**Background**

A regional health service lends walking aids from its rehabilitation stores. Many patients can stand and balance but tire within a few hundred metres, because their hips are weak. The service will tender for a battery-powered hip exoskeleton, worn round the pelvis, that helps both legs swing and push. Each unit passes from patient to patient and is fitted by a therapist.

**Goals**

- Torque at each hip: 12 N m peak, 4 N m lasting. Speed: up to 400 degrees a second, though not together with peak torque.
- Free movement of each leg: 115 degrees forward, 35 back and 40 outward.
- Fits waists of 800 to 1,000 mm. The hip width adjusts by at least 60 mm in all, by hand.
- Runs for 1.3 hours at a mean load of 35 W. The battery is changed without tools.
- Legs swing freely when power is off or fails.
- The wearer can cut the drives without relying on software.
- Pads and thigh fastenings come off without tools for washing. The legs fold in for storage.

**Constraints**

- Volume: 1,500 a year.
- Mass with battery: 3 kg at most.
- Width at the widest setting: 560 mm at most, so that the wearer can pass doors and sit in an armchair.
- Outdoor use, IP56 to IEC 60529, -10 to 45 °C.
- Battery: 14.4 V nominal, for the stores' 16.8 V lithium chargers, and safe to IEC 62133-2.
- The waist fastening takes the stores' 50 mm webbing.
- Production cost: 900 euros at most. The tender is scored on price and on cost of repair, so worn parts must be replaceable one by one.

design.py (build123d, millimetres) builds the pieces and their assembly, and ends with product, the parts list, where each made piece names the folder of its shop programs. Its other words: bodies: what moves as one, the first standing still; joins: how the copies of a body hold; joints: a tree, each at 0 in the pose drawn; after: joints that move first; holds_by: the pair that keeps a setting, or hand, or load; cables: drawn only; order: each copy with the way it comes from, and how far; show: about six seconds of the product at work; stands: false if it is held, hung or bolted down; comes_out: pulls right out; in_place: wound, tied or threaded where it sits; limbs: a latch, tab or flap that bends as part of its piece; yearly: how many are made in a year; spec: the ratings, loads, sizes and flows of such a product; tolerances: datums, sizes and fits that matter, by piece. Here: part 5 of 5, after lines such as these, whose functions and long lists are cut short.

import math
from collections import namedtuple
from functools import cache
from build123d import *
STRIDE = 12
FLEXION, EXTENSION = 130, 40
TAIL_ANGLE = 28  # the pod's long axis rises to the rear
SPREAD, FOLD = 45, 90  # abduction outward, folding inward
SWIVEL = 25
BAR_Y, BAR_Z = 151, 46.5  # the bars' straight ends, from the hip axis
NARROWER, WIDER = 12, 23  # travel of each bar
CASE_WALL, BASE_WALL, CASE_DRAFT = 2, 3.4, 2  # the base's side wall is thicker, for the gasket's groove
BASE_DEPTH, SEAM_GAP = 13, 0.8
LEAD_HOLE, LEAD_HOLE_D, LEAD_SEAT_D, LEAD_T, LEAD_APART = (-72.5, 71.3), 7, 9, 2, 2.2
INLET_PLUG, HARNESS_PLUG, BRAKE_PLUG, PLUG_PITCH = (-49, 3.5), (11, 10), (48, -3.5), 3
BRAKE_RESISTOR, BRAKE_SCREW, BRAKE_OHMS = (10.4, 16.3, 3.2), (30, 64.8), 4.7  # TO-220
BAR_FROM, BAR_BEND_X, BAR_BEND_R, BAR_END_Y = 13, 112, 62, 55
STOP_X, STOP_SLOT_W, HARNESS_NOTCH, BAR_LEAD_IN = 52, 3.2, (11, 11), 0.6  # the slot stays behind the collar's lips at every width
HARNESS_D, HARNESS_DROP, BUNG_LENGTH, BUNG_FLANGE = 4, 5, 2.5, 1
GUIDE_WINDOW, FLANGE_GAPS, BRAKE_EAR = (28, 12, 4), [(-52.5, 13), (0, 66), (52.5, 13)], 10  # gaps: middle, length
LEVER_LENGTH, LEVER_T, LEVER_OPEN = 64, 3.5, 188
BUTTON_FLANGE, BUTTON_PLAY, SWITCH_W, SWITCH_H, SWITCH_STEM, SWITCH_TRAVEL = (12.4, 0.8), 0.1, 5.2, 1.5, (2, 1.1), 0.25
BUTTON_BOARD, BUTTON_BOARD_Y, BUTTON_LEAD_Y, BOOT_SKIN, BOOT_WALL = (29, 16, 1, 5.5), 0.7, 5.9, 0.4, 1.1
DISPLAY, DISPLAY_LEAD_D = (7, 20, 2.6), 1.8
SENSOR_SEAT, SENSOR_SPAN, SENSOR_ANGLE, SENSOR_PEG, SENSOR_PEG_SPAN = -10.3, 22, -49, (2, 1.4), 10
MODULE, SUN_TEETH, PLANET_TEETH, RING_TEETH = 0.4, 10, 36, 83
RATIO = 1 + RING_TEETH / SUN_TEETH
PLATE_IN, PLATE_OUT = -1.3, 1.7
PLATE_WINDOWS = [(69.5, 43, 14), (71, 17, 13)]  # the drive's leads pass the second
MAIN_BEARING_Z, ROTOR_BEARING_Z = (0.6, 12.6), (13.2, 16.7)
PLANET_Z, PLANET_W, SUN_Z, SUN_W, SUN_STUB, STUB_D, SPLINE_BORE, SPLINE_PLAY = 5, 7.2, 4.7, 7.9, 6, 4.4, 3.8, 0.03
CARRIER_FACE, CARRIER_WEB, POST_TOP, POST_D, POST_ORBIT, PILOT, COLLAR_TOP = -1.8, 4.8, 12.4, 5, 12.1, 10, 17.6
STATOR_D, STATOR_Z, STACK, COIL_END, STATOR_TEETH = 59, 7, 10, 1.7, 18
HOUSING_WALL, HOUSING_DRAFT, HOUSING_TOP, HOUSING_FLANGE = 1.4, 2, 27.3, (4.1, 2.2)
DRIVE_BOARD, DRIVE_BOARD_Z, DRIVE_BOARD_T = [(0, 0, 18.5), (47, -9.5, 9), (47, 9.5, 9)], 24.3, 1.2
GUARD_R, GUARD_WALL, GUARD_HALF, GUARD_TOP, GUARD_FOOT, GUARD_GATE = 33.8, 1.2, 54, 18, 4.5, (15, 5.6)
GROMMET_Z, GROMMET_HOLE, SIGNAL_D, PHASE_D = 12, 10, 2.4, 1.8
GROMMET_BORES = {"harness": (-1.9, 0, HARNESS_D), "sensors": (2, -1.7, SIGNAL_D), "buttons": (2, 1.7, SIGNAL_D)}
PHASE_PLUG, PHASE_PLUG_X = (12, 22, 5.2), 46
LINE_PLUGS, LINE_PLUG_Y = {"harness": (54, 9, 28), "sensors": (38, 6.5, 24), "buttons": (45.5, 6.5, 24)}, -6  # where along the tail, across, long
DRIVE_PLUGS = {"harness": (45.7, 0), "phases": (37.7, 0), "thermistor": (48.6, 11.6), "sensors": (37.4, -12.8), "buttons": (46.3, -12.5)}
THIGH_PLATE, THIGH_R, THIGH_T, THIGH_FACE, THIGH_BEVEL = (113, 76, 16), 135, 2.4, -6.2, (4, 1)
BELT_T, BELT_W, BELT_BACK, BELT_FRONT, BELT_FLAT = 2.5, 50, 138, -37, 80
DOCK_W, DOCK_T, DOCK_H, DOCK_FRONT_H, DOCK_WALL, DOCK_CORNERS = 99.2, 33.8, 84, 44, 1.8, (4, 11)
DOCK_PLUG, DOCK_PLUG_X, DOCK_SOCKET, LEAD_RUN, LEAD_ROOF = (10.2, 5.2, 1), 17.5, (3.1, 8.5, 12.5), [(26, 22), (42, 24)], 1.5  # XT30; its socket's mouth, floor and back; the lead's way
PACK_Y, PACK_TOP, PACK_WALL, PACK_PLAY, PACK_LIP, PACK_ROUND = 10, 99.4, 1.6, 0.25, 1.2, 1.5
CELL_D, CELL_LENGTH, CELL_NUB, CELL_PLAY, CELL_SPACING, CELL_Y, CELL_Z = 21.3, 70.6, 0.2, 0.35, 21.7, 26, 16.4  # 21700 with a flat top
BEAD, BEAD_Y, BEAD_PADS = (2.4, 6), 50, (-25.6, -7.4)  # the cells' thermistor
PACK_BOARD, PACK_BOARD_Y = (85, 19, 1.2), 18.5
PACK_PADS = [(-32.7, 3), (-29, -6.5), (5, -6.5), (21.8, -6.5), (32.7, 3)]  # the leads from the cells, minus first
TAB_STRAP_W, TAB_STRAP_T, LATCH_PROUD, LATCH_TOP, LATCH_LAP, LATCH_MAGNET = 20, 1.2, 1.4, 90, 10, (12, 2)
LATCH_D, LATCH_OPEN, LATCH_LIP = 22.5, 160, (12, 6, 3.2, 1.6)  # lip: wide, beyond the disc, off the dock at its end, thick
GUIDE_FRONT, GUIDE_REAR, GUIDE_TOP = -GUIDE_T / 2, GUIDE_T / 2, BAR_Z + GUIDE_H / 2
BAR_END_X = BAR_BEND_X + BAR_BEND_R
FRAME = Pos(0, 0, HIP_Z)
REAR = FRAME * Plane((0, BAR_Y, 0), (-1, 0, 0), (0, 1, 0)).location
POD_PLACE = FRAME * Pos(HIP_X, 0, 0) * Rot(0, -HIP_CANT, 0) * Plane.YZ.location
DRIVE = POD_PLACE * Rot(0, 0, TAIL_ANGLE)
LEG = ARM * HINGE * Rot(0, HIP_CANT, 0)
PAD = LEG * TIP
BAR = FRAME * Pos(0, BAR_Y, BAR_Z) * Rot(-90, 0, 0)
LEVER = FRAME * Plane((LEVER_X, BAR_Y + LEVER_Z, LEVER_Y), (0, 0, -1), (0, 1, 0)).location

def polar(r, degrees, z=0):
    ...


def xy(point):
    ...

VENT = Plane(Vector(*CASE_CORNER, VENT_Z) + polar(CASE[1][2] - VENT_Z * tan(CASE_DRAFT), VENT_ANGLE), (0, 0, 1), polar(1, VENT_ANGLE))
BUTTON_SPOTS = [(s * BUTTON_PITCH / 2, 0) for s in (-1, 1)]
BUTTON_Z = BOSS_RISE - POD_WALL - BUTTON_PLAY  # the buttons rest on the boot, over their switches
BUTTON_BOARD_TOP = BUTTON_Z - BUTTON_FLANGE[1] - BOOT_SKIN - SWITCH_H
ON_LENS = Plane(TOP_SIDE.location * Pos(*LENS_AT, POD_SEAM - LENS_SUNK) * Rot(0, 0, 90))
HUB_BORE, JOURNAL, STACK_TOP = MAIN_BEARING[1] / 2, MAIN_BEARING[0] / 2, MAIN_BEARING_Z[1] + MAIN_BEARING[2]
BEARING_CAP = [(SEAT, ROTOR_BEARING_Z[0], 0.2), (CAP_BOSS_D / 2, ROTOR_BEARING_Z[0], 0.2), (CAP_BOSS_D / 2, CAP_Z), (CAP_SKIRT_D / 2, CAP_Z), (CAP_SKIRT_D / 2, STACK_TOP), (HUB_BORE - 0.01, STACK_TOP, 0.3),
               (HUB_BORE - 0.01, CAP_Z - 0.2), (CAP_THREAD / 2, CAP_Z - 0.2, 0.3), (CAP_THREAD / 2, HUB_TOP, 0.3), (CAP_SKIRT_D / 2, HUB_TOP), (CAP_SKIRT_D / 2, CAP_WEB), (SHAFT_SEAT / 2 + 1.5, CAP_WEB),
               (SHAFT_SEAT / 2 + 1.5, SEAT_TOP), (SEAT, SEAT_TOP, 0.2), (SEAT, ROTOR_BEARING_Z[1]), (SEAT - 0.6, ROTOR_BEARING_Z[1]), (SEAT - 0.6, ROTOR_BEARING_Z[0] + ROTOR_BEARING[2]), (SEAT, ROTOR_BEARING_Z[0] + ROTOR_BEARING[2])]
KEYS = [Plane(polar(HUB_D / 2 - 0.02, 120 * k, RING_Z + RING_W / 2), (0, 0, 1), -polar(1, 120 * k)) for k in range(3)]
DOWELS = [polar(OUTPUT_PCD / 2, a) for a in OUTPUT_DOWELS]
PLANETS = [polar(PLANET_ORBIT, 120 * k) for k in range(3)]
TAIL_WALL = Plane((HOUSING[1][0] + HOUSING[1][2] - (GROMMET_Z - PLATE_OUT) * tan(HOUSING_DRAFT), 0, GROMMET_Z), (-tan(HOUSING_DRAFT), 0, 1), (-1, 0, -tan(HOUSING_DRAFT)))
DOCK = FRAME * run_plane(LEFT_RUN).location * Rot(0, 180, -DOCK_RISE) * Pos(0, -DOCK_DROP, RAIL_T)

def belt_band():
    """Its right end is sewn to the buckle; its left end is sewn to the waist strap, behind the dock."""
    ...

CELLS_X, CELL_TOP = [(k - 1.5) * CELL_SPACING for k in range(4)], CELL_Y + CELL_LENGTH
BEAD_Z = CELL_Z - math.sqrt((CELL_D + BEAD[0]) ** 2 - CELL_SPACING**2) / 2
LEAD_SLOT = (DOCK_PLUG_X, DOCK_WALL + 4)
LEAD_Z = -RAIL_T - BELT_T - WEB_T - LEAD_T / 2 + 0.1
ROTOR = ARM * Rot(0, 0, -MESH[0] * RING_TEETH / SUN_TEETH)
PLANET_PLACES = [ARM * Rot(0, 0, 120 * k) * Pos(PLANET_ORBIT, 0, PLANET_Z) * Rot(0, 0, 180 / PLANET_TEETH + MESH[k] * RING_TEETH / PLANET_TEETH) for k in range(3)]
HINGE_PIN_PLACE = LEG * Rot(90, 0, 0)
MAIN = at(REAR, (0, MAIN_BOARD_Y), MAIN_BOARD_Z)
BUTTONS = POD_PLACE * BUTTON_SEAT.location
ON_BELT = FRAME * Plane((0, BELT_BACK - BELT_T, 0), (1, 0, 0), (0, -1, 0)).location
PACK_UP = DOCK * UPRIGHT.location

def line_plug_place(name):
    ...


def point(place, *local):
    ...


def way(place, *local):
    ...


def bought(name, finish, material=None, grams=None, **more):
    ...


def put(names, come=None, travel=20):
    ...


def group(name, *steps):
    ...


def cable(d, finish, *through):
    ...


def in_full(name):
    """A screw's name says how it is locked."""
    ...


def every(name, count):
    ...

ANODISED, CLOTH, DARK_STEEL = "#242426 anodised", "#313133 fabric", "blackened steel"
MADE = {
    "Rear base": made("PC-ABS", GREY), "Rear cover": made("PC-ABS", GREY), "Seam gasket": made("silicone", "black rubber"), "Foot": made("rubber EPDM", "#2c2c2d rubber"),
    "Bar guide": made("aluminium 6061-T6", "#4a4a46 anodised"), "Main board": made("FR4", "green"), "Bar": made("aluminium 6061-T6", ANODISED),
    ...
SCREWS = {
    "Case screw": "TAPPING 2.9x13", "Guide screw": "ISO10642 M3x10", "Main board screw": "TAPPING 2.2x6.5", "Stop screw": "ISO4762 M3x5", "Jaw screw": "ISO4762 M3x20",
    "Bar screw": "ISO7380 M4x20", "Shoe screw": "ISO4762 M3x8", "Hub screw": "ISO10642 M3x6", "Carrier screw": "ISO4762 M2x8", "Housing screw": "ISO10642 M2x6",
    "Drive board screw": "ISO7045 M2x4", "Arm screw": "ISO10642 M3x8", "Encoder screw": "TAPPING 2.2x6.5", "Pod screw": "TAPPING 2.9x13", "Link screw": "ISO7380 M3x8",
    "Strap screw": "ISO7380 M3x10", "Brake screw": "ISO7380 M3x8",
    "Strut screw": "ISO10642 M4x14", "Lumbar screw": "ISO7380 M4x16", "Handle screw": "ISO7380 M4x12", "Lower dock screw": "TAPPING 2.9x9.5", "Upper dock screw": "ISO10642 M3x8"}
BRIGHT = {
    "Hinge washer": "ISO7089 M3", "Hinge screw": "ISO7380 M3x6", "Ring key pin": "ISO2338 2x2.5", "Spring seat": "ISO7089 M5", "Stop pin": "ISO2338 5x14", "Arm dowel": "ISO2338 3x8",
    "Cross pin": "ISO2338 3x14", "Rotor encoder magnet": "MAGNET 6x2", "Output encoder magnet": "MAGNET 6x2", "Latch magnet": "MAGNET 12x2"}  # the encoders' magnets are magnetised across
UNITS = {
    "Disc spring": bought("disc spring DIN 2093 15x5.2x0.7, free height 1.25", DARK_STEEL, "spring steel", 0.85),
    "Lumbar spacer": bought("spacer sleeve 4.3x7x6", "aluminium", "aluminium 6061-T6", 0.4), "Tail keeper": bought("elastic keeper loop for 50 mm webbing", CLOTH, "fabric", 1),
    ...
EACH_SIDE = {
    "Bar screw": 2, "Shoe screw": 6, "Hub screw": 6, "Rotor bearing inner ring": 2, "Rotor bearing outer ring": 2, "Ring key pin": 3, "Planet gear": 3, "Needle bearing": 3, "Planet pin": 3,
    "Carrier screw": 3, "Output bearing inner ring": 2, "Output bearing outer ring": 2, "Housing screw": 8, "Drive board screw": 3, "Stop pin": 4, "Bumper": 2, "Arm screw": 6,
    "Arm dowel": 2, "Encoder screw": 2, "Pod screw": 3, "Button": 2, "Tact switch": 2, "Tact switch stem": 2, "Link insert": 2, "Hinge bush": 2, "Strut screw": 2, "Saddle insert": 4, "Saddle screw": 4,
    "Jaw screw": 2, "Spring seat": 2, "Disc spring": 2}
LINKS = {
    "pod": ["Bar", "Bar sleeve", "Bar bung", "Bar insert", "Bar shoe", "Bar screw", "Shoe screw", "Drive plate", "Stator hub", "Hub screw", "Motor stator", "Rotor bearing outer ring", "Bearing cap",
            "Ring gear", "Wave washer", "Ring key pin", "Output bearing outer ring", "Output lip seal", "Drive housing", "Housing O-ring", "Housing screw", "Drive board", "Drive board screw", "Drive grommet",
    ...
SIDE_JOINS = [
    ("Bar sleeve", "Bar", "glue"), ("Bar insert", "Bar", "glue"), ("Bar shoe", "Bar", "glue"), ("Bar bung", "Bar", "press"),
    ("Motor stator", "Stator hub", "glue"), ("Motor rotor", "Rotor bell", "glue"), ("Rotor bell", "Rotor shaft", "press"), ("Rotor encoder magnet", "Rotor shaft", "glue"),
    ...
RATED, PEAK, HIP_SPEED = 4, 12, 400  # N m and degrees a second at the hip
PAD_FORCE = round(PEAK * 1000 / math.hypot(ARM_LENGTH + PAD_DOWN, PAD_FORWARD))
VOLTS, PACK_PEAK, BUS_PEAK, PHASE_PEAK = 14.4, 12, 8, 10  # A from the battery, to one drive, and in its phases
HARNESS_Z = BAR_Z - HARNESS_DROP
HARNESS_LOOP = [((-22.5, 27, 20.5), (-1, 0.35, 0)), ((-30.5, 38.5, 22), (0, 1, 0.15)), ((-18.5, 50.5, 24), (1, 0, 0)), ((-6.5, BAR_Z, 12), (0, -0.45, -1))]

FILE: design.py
def one_side(side):
    """Bodies, joints, cables and order of assembly of the left (0) or right (1) half."""
    hand, sign = ("left", "right")[side], 1 - 2 * side
    at_ = lambda place, *v: [k * c for k, c in zip((sign, 1, 1), point(place, *v))]
    to = lambda place, *v: [k * c for k, c in zip((sign, 1, 1), way(place, *v))]
    about = lambda place, *v: [sign * c for c in to(place, *v)]

    def c(*names):
        return [copy for name in names for copy in ([f"{name} {hand}-1"] if f"{name} {hand}" in MADE else every(name, 2 * EACH_SIDE.get(name, 1))[side * EACH_SIDE.get(name, 1):][:EACH_SIDE.get(name, 1)])]

    pod, rotor, arm, strut, pad, lever = (f"{hand} {link}" for link in LINKS)
    width, lock, hip, spread, swivel = (f"{hand} {joint}" for joint in ("width", "lock", "hip", "abduction", "swivel"))
    planets, flexion = [f"{hand} planet {k + 1}" for k in range(3)], about(POD_PLACE, 0, 0, -1)
    uses = (("plus", "minus"), ("mode", "power"))[side]
    keys = {f"{use} button": [c("Button")[k], c("Tact switch stem")[k]] for k, use in enumerate(uses)}  # a button presses its stem through the boot, and the stem does not rise with it
    out, inward, back, front, outer, inner = to(POD_PLACE, 0, 0, 1), to(POD_PLACE, 0, 0, -1), [0, 1, 0], [0, -1, 0], [sign, 0, 0], [-sign, 0, 0]
    bearing = lambda name, k: [c(f"{name} bearing {ring_} ring")[k] for ring_ in ("inner", "outer")]
    spot = lambda body, place, p, heading: (body, at_(place, *p), to(place, *heading))
    hinge = lambda name, on, moves, place, axis, **more: {"name": name, "type": "hinge", "on": on, "moves": moves, "at": at_(place, 0, 0, 0), "axis": axis, **more}
    up = (0, 0, 1)
    drive = lambda p, heading: spot(pod, DRIVE, p, heading)
    plug = lambda name, along=0, below=4: drive((DRIVE_PLUGS[name][0], -sign * DRIVE_PLUGS[name][1] + along, DRIVE_BOARD_Z - below), up)
    line_end = lambda name, far: spot(pod, line_plug_place(name), (0, 0, far * LINE_PLUGS[name][2]), (0, 0, -1))
    window = Vector(PLATE_WINDOWS[1][:2]).rotate(Axis.Z, -TAIL_ANGLE)

    def pigtail(name, colour, below):
        """From its plug on the plate, through the window and the grommet, to the drive board."""
        high, aside, d = GROMMET_BORES[name]
        sealed = [spot(pod, DRIVE * TAIL_WALL.location, (high, aside, z), up) for z in (-4, HOUSING_WALL + 1.2)]
        return cable(d, f"{colour} rubber", line_end(name, 0), drive((window.X - 10, window.Y + 1 - 2 * abs(aside), -8 - aside), (1, -0.2, 0)), drive((window.X - high, window.Y + aside, 0), (0.6, 0, 1)),
                     drive((window.X + 9, window.Y / 2, GROMMET_Z + high), (0, 1, 0)), *sealed, plug(name, below=below))

    def phase(b, colour):
        """From the stator through the guard's gate to the plug, and on in a loop that lets the housing stand beside the plate."""
        x, half, level = PHASE_PLUG_X + b, PHASE_PLUG[1] / 2, PLATE_OUT + PHASE_PLUG[2] / 2
        return [cable(PHASE_D, f"{colour} rubber", drive((STATOR_D / 2 - 2, b, STATOR_Z - COIL_END), (1, 0, -0.6)), drive((GUARD_R, b, PLATE_OUT + 2), (1, 0, 0)), drive((x - 4, -6, 11), (0.4, -1, 0)),
                      drive((x, -half - 8, 9), (0, -0.3, -1)), drive((x, -half, level), (0, 1, 0))),
                cable(PHASE_D, f"{colour} rubber", drive((x, half, level), (0, 1, 0)), drive((x, half + 8, 8.5), up), drive((x - 3, 9, 12.5), (-0.5, -1, 0)), plug("phases", sign * b, 0))]

    return {
        "bodies": {**{f"{hand} {link}": c(*names) for link, names in LINKS.items()}, **{name: [c("Planet gear")[k], c("Needle bearing")[k]] for k, name in enumerate(planets)}, **keys},
        "joins": [[a, c(host)[k % len(c(host))], how] for name, host, how in SIDE_JOINS for k, a in enumerate(c(name))] + [[*c("Side strap"), "Belt-1", "sew"]],
        "joints": [
            hinge(lock, "frame", lever, LEVER, [1, 0, 0], range=[0, LEVER_OPEN], holds_by=c("Lock lever", "Cam washer")),
            {"name": width, "type": "slide", "on": "frame", "moves": pod, "at": at_(BAR, STOP_X, 0, 0), "axis": outer, "range": [-NARROWER, WIDER], "after": {lock: 180}, "holds_by": c("Bar", "Clamp jaw")},
            hinge(hip, pod, arm, POD_PLACE, flexion, range=[-EXTENSION - STRIDE, FLEXION - STRIDE]),
            hinge(rotor, pod, rotor, ROTOR * Pos(0, 0, ROTOR_BEARING_Z[1]), flexion),
            *(hinge(name, arm, name, place * Pos(0, 0, PLANET_W / 2), flexion) for name, place in zip(planets, PLANET_PLACES)),
            hinge(spread, arm, strut, LEG, about(LEG, 0, -1, 0), range=[-FOLD, SPREAD], after={hip: 40}, holds_by="load"),  # the thigh moves it; only to fold right in must the leg stand forward
            hinge(swivel, strut, pad, PAD, about(PAD, 1, 0, 0), range=[-SWIVEL, SWIVEL], holds_by=c("Tip O-ring", "Strut")),
            *({"name": key, "type": "slide", "on": pod, "moves": key, "at": at_(BUTTONS, *p, BUTTON_Z), "axis": to(BUTTONS, 0, 0, -1), "range": [-BUTTON_PLAY, SWITCH_TRAVEL], "holds_by": [stem, case]}
              for (key, (_, stem)), case, p in zip(keys.items(), c("Tact switch"), BUTTON_SPOTS))],
        "stops": [{"joint": width, "at": end, "between": c("Bar", "Stop screw")} for end in (-NARROWER, WIDER)]
        + [{"joint": spread, "at": end, "between": c("Strut socket", "Output arm")} for end in (-FOLD, SPREAD)]
        + [{"joint": swivel, "at": end, "between": c("Thigh plate", "Cross pin")} for end in (-SWIVEL, SWIVEL)]
        + [{"joint": key, "at": -BUTTON_PLAY, "between": [button, *c("Pod cover")]} for key, (button, _) in keys.items()]
        + [{"joint": key, "at": SWITCH_TRAVEL, "between": [stem, case]} for (key, (_, stem)), case in zip(keys.items(), c("Tact switch"))],
        "couples": [{"follows": name, "drive": hip, "ratio": -RING_TEETH / PLANET_TEETH, "between": [copy, *c("Ring gear")], "planet": True} for name, copy in zip(planets, c("Planet gear"))]
        + [{"follows": rotor, "drive": hip, "ratio": RATIO, "between": [*c("Sun gear"), c("Planet gear")[0]], "planet": True}],
        "drives": [{"joint": hip, "by": c("Motor stator", "Motor rotor"), "rated": RATED, "peak": PEAK, "speed": HIP_SPEED, "brake": False}],
        "tools": [{"on": c("Thigh plate")[0], "at": at_(PAD, 0, 0, THIGH_FACE), "payload_kg": 1}],
        "slings": [[*c("Side strap"), "frame", pod]],
        "bends": [[*c("Key boot"), copy] for pair in keys.values() for copy in pair],
        "cables": [
            cable(HARNESS_D, "black rubber", spot("frame", MAIN, (-HARNESS_PLUG[0], HARNESS_PLUG[1], 10), up), *(spot("frame", REAR, *stop) for stop in HARNESS_LOOP),
                  spot(pod, FRAME, (BAR_FROM + HARNESS_NOTCH[0], BAR_Y, HARNESS_Z), (1, 0, 0)), spot(pod, FRAME, (BAR_BEND_X, BAR_Y, HARNESS_Z), (1, 0, 0)),
                  spot(pod, FRAME, tuple(polar(BAR_BEND_R, 45, HARNESS_Z) + Vector(BAR_BEND_X, BAR_Y - BAR_BEND_R)), (1, -1, 0)), spot(pod, FRAME, (BAR_END_X, BAR_Y - BAR_BEND_R, HARNESS_Z), (0, -1, 0)),
                  spot(pod, FRAME, (BAR_END_X, BAR_END_Y - BUNG_FLANGE, HARNESS_Z), (0, -1, 0)), drive((LINE_PLUGS["harness"][0] - 1, 33, -15), (-0.3, 0.4, 1)), line_end("harness", 1)),
            pigtail("harness", "black", 0), pigtail("sensors", "grey", 4), pigtail("buttons", "brown", 4),
            *(lead for b, colour in ((PLUG_PITCH, "yellow"), (0, "green"), (-PLUG_PITCH, "blue")) for lead in phase(b, colour)),
            cable(1, "white rubber", drive((STATOR_D / 2 - 2, -sign * 6, STATOR_Z - COIL_END), (1, 0, -0.6)), drive((GUARD_R, -sign * 6, PLATE_OUT + 2), (1, 0, 0)), drive((40, -sign * 16, 8), (1, -sign, 0.3)),
                  drive((53, -sign * 16, 11), (0.3, sign, 0.3)), plug("thermistor")),
            cable(SIGNAL_D, "grey rubber", spot(pod, POD_PLACE * Rot(0, 0, SENSOR_ANGLE + 90), (7, 0, SENSOR_SEAT + 1.5), (1, 0, 0)), drive((24, 21, SENSOR_SEAT - 1), (1, 0.8, 0)), drive((34, 26, -8), (1, 0, 0.3)), line_end("sensors", 1)),
            cable(DISPLAY_LEAD_D, "grey rubber", *(spot(pod, POD_PLACE * ON_LENS.location, (x, 0, -DISPLAY_LEAD_D / 2 - 0.1), (-1, 0, 0)) for x in (-DISPLAY[0] / 2, -13)), line_end("sensors", 1)),
            cable(SIGNAL_D, "brown rubber", spot(pod, BUTTONS, (0, BUTTON_BOARD_Y + sign * BUTTON_LEAD_Y, BUTTON_BOARD_TOP - BUTTON_BOARD[2]), (0, 0, -1)), drive((LINE_PLUGS["buttons"][0], 38, -6), (0, -1, 0)),
                  line_end("buttons", 1))],
        "aside": [
            group(f"{hand} motor rotor", put(c("Bearing cap")), put(bearing("Rotor", 0), inward, 6), put(bearing("Rotor", 1), out, 6), put(c("Rotor shaft"), out, 12),
                  put(c("Rotor bell"), out), put(c("Rotor encoder magnet"), out, 5)),
            group(f"{hand} carrier", put(c("Planet carrier")), put(c("Arm dowel"), inward, 12), put(c("Planet pin"), out, 24), put(c("Sun washer"), out, 12), put(c("Output encoder magnet"), inward, 6)),
            *(group(name, put([wheel]), put([needles], out, 10)) for name, wheel, needles in zip(planets, c("Planet gear"), c("Needle bearing"))),
            group(f"{hand} housing", put(c("Drive housing")), put(c("Drive grommet"), to(DRIVE, 1, 0, 0), 6), put(c("Thermal pad"), inward, 30), put(c("Drive board"), inward, 30), put(c("Drive board screw"), inward, 30)),
            group(f"{hand} plate", put(c("Drive plate")), put(c("Stop pin"), inward, 16), put(c("Bumper"), inward, 16)),
            # The magnet ring goes on when the cap is tight and the rotor runs true.
            group(f"{hand} drive", put(c("Stator hub")), put(bearing("Output", 0), out, 24), put([f"@{hand} carrier"], inward), put(c("Output lip seal"), inward, 10), put(c("Ring gear"), out),
                  *(put([pin], to(DRIVE * key.location, 0, 0, -1), 14) for pin, key in zip(c("Ring key pin"), KEYS)), *(put([f"@{name}"], out) for name in planets), put(c("Sun gear"), out),
                  put(c("Wave washer"), out, 12), put(bearing("Output", 1), out, 12), put(c("Bearing shim"), out, 8), put(c("Carrier cover"), out, 12), put(c("Carrier screw"), out), put(c("Motor stator"), out), put([f"@{hand} motor rotor"], out),
                  put(c("Motor rotor"), inward, 26), put([f"@{hand} plate"], inward, 10), put(c("Hub screw"), inward, 14), put(c("Lead guard"), to(DRIVE, 1, 0, 0)), put(c("Phase plug", "Breather patch"), out, 10),
                  put(c("Housing O-ring"), out, 26), put([f"@{hand} housing"], out, 26), put(c("Housing screw"), inward, 14), put(c("Harness plug", "Signal plug", "Button plug"), inward, 12),
                  put(c("Output arm"), inward, 14), put(c("Arm screw"), inward, 14)),
            group(f"{hand} bar", put(c("Bar")), {"put": c("Bar sleeve"), "along": c("Bar")[0]}, put(c("Bar insert"), front, 32), put(c("Bar shoe"), outer, 10), put(c("Bar screw"), inner, 26),
                  put(c("Bar bung"), front, 6)),
            group(f"{hand} keys", put(c("Button board")), *(put(list(unit), to(BUTTONS, 0, 0, 1), 5) for unit in zip(c("Tact switch"), c("Tact switch stem"))), put(c("Key boot"), to(BUTTONS, 0, 0, 1), 5)),
            group(f"{hand} cover", put(c("Pod cover")), put(c("Red strip"), out, 34), put(c("Button"), to(BUTTONS, 0, 0, -1), 12), put([f"@{hand} keys"], to(BUTTONS, 0, 1, 0), 24)),
            group(f"{hand} inner plate", put(c("Inner plate")), put(c("Output encoder"), out, 12), put(c("Encoder screw"), out), put(c("Link insert"), inward, 6), put(c("Display"), out, 6), put(c("Fin lens"), out, 5)),
            group(f"{hand} cam washer", put(c("Cam washer")), put(c("Washer O-ring"), back, 4), put(c("Rod O-ring"), front, 4)),
            group(f"{hand} lever", put(c("Lock lever")), put(c("Barrel pin"), outer)),
            group(f"{hand} thigh plate", put(c("Thigh plate")), put(c("Saddle insert"), to(PAD, 0, 0, 1), 8), {"put": c("Thigh cuff"), "in_place": "threaded"},
                  put(c("Cuff closure"), to(PAD, 0, -sign, 0), 30), put(c("Thigh pad"), to(PAD, 0, 0, -1))),
            group(f"{hand} leg", put(c("Strut socket")), *(put([bush], to(LEG, 0, s, 0), 5.5) for bush, s in zip(c("Hinge bush"), (1, -1))), put(c("Strut"), to(LEG, 0, 0, 1)), put(c("Strut clamp"), to(LEG, 0, 0, 1), 10),
                  put(c("Strut screw"), to(LEG, 0, 0, -1)), put(c("Cross pin"), to(PAD, 0, 0, -1)), put(c("Tip O-ring"), to(PAD, 1, 0, 0), 16), put([f"@{hand} thigh plate"], to(PAD, 0, 0, -1)), put(c("Saddle"), to(PAD, 0, 0, 1), 12),
                  put(c("Saddle screw"), to(PAD, 0, 0, 1), 14), put(c("Tip cap"), to(PAD, 1, 0, 0), 8))],
        "pod order": [
            put([f"@{hand} bar"], outer, 80), put(c("Stop screw"), back, 10), put(c("Clamp jaw"), back, 30), put(c("Jaw screw"), back, 24), put([f"@{hand} drive"], out, 30), put(c("Shoe screw"), out, 36),
            put([f"@{hand} cover"], out, 42), put([f"@{hand} inner plate"], inward, 36), put(c("Pod screw"), inward, 42), put(c("Side link"), inward, 12), put(c("Link screw"), inward, 14)],
        "lock order": [*(put([copy], back, 26) for copy in (c("Spring seat")[0], *c("Disc spring"), c("Spring seat")[1])), put([f"@{hand} cam washer"], back, 26), put([f"@{hand} lever"], back)],
        "leg order": [
            put(c("Strap washer"), inward, 6), put(c("Strap screw"), inward, 14), put([f"@{hand} leg"], to(LEG, 1, 0, 0)), put(c("Hinge pin"), to(HINGE_PIN_PLACE, 0, 0, 1), 28),
            put(c("Hinge washer"), to(HINGE_PIN_PLACE, 0, 0, -1), 5), put(c("Hinge screw"), to(HINGE_PIN_PLACE, 0, 0, -1), 10)]}


def dock_lead(side, colour):
    """One core of a flat pair: from the dock plug through the backing's channel, then between the belt and its pads to the grommet."""
    band, _ = belt_band()
    lifted = lambda bend, part, z: FRAME * band.carried(bend, part) * Pos(bend.start + bend.way * bend.length * part) * Pos(bend.way.cross(Vector(0, 0, -1)) * (z - bend.start.Y)) * Pos(0, 0, BELT_T + LEAD_T / 2)
    hole, (second, last), edge = Vector(-LEAD_HOLE[0], LEAD_HOLE[1]), LEAD_RUN, LEAD_SLOT[1] + DOCK_PLUG[1] / 2
    stops = [(DOCK, (DOCK_PLUG_X, edge, LEAD_Z), (0, 1, 0), 0), (DOCK, (*second, LEAD_Z), (1, 0.5, 0), -65), (DOCK, (*last, LEAD_Z), (1, 0, 0), -90),
             (lifted(band.bends[1], 1, 109), (0, 0, 0), (-1, -0.15, 0), -90), (lifted(band.bends[1], 0, 107), (0, 0, 0), (-1, -0.15, 0), -90),
             (lifted(band.bends[0], 1, 102), (0, 0, 0), (-1, -0.2, 0), -90), (lifted(band.bends[0], 0.5, 94), (0, 0, 0), (-1, -0.35, 0), -80),
             (ON_BELT, (*xy(hole + polar(9, 40)), LEAD_T / 2), tuple(-polar(1, 40)), -50), *((REAR, (*LEAD_HOLE, z - BASE_DEPTH), (0, 0, 1), 180) for z in (-0.5, CASE_WALL + 1.2)),
             (REAR, (LEAD_HOLE[0] + 3, LEAD_HOLE[1] + 1, 9), (0.5, 0, 1), 180), (REAR, (-49, BAR_Z + 8, 16), (0, -1, 0), 180), (MAIN, (*INLET_PLUG, 10), (0, -0.3, -1), 90)]
    return cable(LEAD_T, f"{colour} rubber", *(("frame", point(place, *(Vector(p) + polar(side * LEAD_APART / 2, beside))), way(place, *heading)) for place, p, heading, beside in stops))


def brake_lead(side):
    (x, y), leg = BRAKE_SCREW, BRAKE_SCREW[1] - (BRAKE_EAR + BRAKE_RESISTOR[1]) / 2
    return cable(1.4, "white rubber", ("frame", point(REAR, x + side * 2.5, leg, GUIDE_REAR + 1.6), way(REAR, 0, -1, 0)), ("frame", point(REAR, x + 12 + side * 1.5, 26, 21), way(REAR, 0.4, -1, 0)),
                 ("frame", point(MAIN, BRAKE_PLUG[0] + side * PLUG_PITCH / 2, BRAKE_PLUG[1], 10), way(MAIN, 0, 0, -1)))


def bead_lead(side):
    return cable(0.6, "black rubber", *(("battery", point(PACK_UP, *p), way(PACK_UP, 0, 0, -1)) for p in (
        (side * 0.3, BEAD_Z, BEAD_Y), (side * 0.3, BEAD_Z - 1, CELL_Y), (BEAD_PADS[0] + side * 0.9, CELL_Z + BEAD_PADS[1], PACK_BOARD_Y))))


def cell_lead(k, d, colour):
    """From a tab or link of the cells to the protection board; those from the top run down between two cells."""
    x, (pad_x, pad_y) = max(CELLS_X[0], min((k - 2) * CELL_SPACING, CELLS_X[3])), PACK_PADS[k]
    stops = [(x, CELL_Z - 3.6, CELL_TOP), (x, CELL_Z - 4.5, CELL_Y)] if k % 2 else [(x, CELL_Z, CELL_Y - 0.2)]
    return cable(d, f"{colour} rubber", *(("battery", point(PACK_UP, *p), way(PACK_UP, 0, 0, -1)) for p in stops + [(pad_x, CELL_Z + pad_y, PACK_BOARD_Y)]))


HALVES = [one_side(0), one_side(1)]
halves = lambda key: HALVES[0][key] + HALVES[1][key]
BACK, FRONT = [0, 1, 0], [0, -1, 0]
DOCK_OUT, DOCK_IN, DOCK_UP = way(DOCK, 0, 0, 1), way(DOCK, 0, 0, -1), way(DOCK, 0, 1, 0)
PACK = ["Battery back-1", "Battery front-1", *every("Cell", 4), *every("Cell insulator", 4), "Cell thermistor-1", *every("Cell link", 3), *every("Cell tab", 2), "Protection board-1", "Battery socket-1", "Latch magnet-1"]
GAIT = [(22, -30), (-30, 22), (22, -30), (-30, 22)]

product = {
    "name": "Hip exoskeleton",
    "yearly": 1500,
    "stands": False,  # it is worn
    "pieces": {**{name: {"folder": name.lower().replace(" ", "_"), **piece} for name, piece in MADE.items()}, **{in_full(name): bought(part, DARK_STEEL) for name, part in SCREWS.items()},
               **{in_full(name): bought(part, "stainless steel") for name, part in BRIGHT.items()}, **{in_full(name): unit for name, unit in UNITS.items()}},
    "bodies": {"frame": ["Rear base-1"], **HALVES[0]["bodies"], **HALVES[1]["bodies"], "battery": PACK},
    "joins": halves("joins") + [
        *([foot, "Rear base-1", "snap"] for foot in every("Foot", 2)), ["Vent plug-1", "Rear cover-1", "snap"], ["Lead grommet-1", "Rear base-1", "snap"], ["Buckle socket-1", "Belt-1", "sew"],
        ["Bar guide-1", "Rear base-1", "glue"],  # it is bedded in silicone, which seals the holes of its screws
        ["Waist strap-1", "Belt-1", "sew"], ["Waist strap-1", "Buckle tongue-1", "tie"], ["Tail keeper-1", "Waist strap-1", "sew"],
        ["Lumbar cushion-1", "Lumbar plate-1", "glue"], ["Dock pad-1", "Dock backing-1", "glue"],  # by hook tape, so that they come off to be washed
        ["Battery socket-1", "Battery front-1", "glue"], ["Battery strap-1", "Belt-1", "sew"], ["Battery strap-1", "Latch tab-1", "sew"], ["Dock contacts-1", "Dock-1", "glue"],
        *([copy, "Dock backing-1", "press"] for copy in every("Dock insert", 2)),  # knurled, and set hot
        ["Battery front-1", "Battery back-1", "weld"], ["Battery socket-1", "Protection board-1", "solder"],
        *([f"Cell link-{k}", f"Cell-{n}", "weld"] for k in (1, 2, 3) for n in (k, k + 1)), ["Cell tab-1", "Cell-1", "weld"], ["Cell tab-2", "Cell-4", "weld"],
        *([f"Cell insulator-{k}", f"Cell-{k}", "glue"] for k in (1, 2, 3, 4)), ["Cell thermistor-1", "Cell-2", "glue"],
        ["Latch magnet-1", "Battery front-1", "glue"], ["Latch magnet-2", "Latch tab-1", "glue"]],
    "joints": halves("joints") + [
        {"name": "battery", "type": "slide", "on": "frame", "moves": "battery", "at": point(DOCK, 0, PACK_Y, CELL_Z), "axis": DOCK_UP, "range": [0, DOCK_H], "comes_out": True, "holds_by": "hand", "after": {"latch": LATCH_OPEN}}],
    **{key: halves(key) for key in ("stops", "couples", "drives", "tools", "slings", "bends")},
    # The tab's disc lies in the dock's keyhole, whose neck takes the strap's pull; the magnets only keep it there. The strap bends all along, and not at one line
    "limbs": [{"name": "latch", "of": "Battery strap-1", "box": [[-TAB_STRAP_W, DOCK_FRONT_H, 1], [TAB_STRAP_W, PACK_TOP + 5, DOCK_T + 5]], "at": point(DOCK, 0, PACK_TOP + TAB_STRAP_T / 2, 1), "axis": way(DOCK, -1, 0, 0),
               "range": [0, LATCH_OPEN], "with": ["Latch tab-1", "Latch magnet-2"]}],
    # Battery rail: 4 x 21700 in series, 14.4 V, 5 Ah; 2.5 A mean, 12 A for a step, cut off at 15 A or by the thermistor on the cells. It runs through the protection board's fuse and switches,
    # Drive rail: 14.4 V from the main board's load switch, by one harness through each bar (2 x 0.75 mm2, CAN pair, one button); 8 A to the leg that works, 10 A in its phases.
    # Logic rails: 3.3 V, 0.15 A, from a regulator on the main board and on each drive board.
    # Each motor: three phase leads (18 AWG) through the phase plug to its drive board's bridge, and the winding's thermistor to an analogue input. The rotor's encoder is a chip on that board.
    # Each drive is shut on the bench, with three pigtails through its grommet: to the harness, to the output encoder and the display (I2C, four cores), and to the button board (four cores). They end in sealed plugs on the plate.
    #   No two of a drive's plugs are alike: the sensors' have four ways and the buttons' five, on the plate and on the board.
    # The power button is the stop: its core runs on to the main board's push-button controller, which opens the load switch of both drives by itself at the first press, as it does when the watchdog is not served.
    # Leads are threaded through grommets and bungs before their plugs go on. The dock lead is plugged to the main board before the case is shut, and to the dock before the backing goes on.
    "cables": halves("cables") + [dock_lead(1, "red"), dock_lead(-1, "black"), *(lead(side) for lead in (brake_lead, bead_lead) for side in (1, -1))] + [
        cell_lead(k, d, colour) for k, (d, colour) in enumerate([(1.8, "black"), (0.8, "blue"), (0.8, "white"), (0.8, "yellow"), (1.8, "red")])],
    "order": halves("aside") + [
        group("cells", put(every("Cell", 4)), put(every("Cell insulator", 4)[::2], DOCK_UP, 5), put(every("Cell insulator", 4)[1::2], way(DOCK, 0, -1, 0), 5), put(["Cell thermistor-1"], DOCK_IN, 8),
              put(["Cell link-1", "Cell link-3"], DOCK_UP, 5), put(["Cell link-2", *every("Cell tab", 2)], way(DOCK, 0, -1, 0), 5)),
        group("protection", put(["Protection board-1"]), put(["Battery socket-1"], way(DOCK, 0, -1, 0), 5)),
        group("battery front", put(["Battery front-1"]), put(["Latch magnet-1"], DOCK_IN), put(["@cells"], DOCK_IN, 26), put(["@protection"], DOCK_IN, 26), put(["Battery back-1"], DOCK_IN, 10)),
        group("latch", put(["Latch tab-1"]), put(["Latch magnet-2"], DOCK_IN, 5)),
        group("backing", put(["Dock backing-1"]), put(every("Dock insert", 2), DOCK_OUT, 6)),
        group("belt", put(["Belt-1"]), {"put": ["Buckle socket-1", "Buckle tongue-1"], "from": FRONT, "travel": 12},
              put(["Side strap left-1"], DOCK_OUT, 10), put(["Side strap right-1"], [-1, 0, 0], 10), *({"put": [copy], "in_place": "threaded"} for copy in ("Waist strap-1", "Tail keeper-1"))),
        group("guide", put(["Bar guide-1"]), put(every("Pull rod", 2), FRONT, 45), put(["Brake resistor-1"], BACK, 6), put(every("Brake screw", 1), BACK, 12)),
        group("dock", put(["Dock-1"]), put(["Dock contacts-1"], DOCK_UP, DOCK_H)),
        group("rear cover", put(["Rear cover-1"]), put(["Vent plug-1"], way(REAR * VENT.location, 0, 0, 1), 6)),
        put(["Rear base-1"]), put(["@guide"], BACK), put(every("Guide screw", 4), FRONT, 14), put(every("Foot", 2), [0, 0, -1], 8), put(["Lead grommet-1"], FRONT, 6),
        put(["Main board-1"], BACK, 14), put(every("Main board screw", 4), BACK), put(["Seam gasket-1"], BACK), *halves("pod order"),
        put(["@rear cover"], BACK, 24), put(every("Case screw", 4), FRONT, 26), *halves("lock order"),
        {"put": ["@belt"], "path": [[0, -8, 0], [0, 0, 160]]}, put(every("Lumbar spacer", 4), FRONT, 10), put(["Lumbar plate-1"], FRONT, 10), put(every("Lumbar screw", 4), FRONT), put(["Handle-1"], BACK, 10), put(every("Handle screw", 4), BACK, 14), put(["Lumbar cushion-1"], FRONT, 12),
        put(["@dock"], DOCK_OUT, 10), put(["Dock plug-1"], DOCK_IN, 24), put(["@backing"], DOCK_IN, 10), put(every("Lower dock screw", 2), DOCK_IN, 14), put(every("Upper dock screw", 2), DOCK_OUT, 36),
        put(["Dock pad-1"], way(DOCK, -0.3, 0, -1), 10),
        *halves("leg order"), put(["@battery front"], DOCK_UP, DOCK_H), put(["@latch"], DOCK_OUT, 8),
        {"put": ["Battery strap-1"], "in_place": "threaded"}],  # it is sewn to belt and tab before the dock goes on, and laid over the battery last
    "show": [*({"move": {"left hip": a, "right hip": b, "left swivel": a / 4, "right swivel": b / 4}, "seconds": 0.7} for a, b in GAIT),
             {"move": {"left hip": 60, "right hip": -20, "left abduction": 8, "right abduction": 0}, "seconds": 1},
             {"move": {"left hip": -20, "right hip": 60, "left abduction": 0, "right abduction": 8}, "seconds": 1.1},
             {"move": {f"{hand} {joint}": 0 for hand in ("left", "right") for joint in ("hip", "abduction", "swivel")}, "seconds": 0.9}],
    "tolerances": {
        **{name: {"features": [{"at": [*xy(p), z], "position": 0.02} for spots, z in holes for p in spots]} for name, holes in {
            "Planet carrier": [(PLANETS, CARRIER_WEB - 1), (DOWELS, CARRIER_FACE + 1)], "Carrier cover": [(PLANETS, POST_TOP + 1)], "Output arm": [(DOWELS, CARRIER_FACE - 1)]}.items()},
        "Stator hub": {"features": [{"at": [0, HUB_BORE, STACK_TOP + 0.4], "size": "JS6"}]}, "Bearing cap": {"features": [{"at": [0, BEARING_CAP[5][0], STACK_TOP + 0.8], "size": "h6"}]}},
    "spec": {"grams": 2400, "size": [460, None, None], "volts": VOLTS, "watts": 35, "ip": 56, "run_hours": 1.3, "use": "outdoor", "celsius": [-10, 45],
             "loads": [{"on": plate, "newtons": PAD_FORCE, "way": BACK} for plate in every("Thigh plate", 2)]},
}
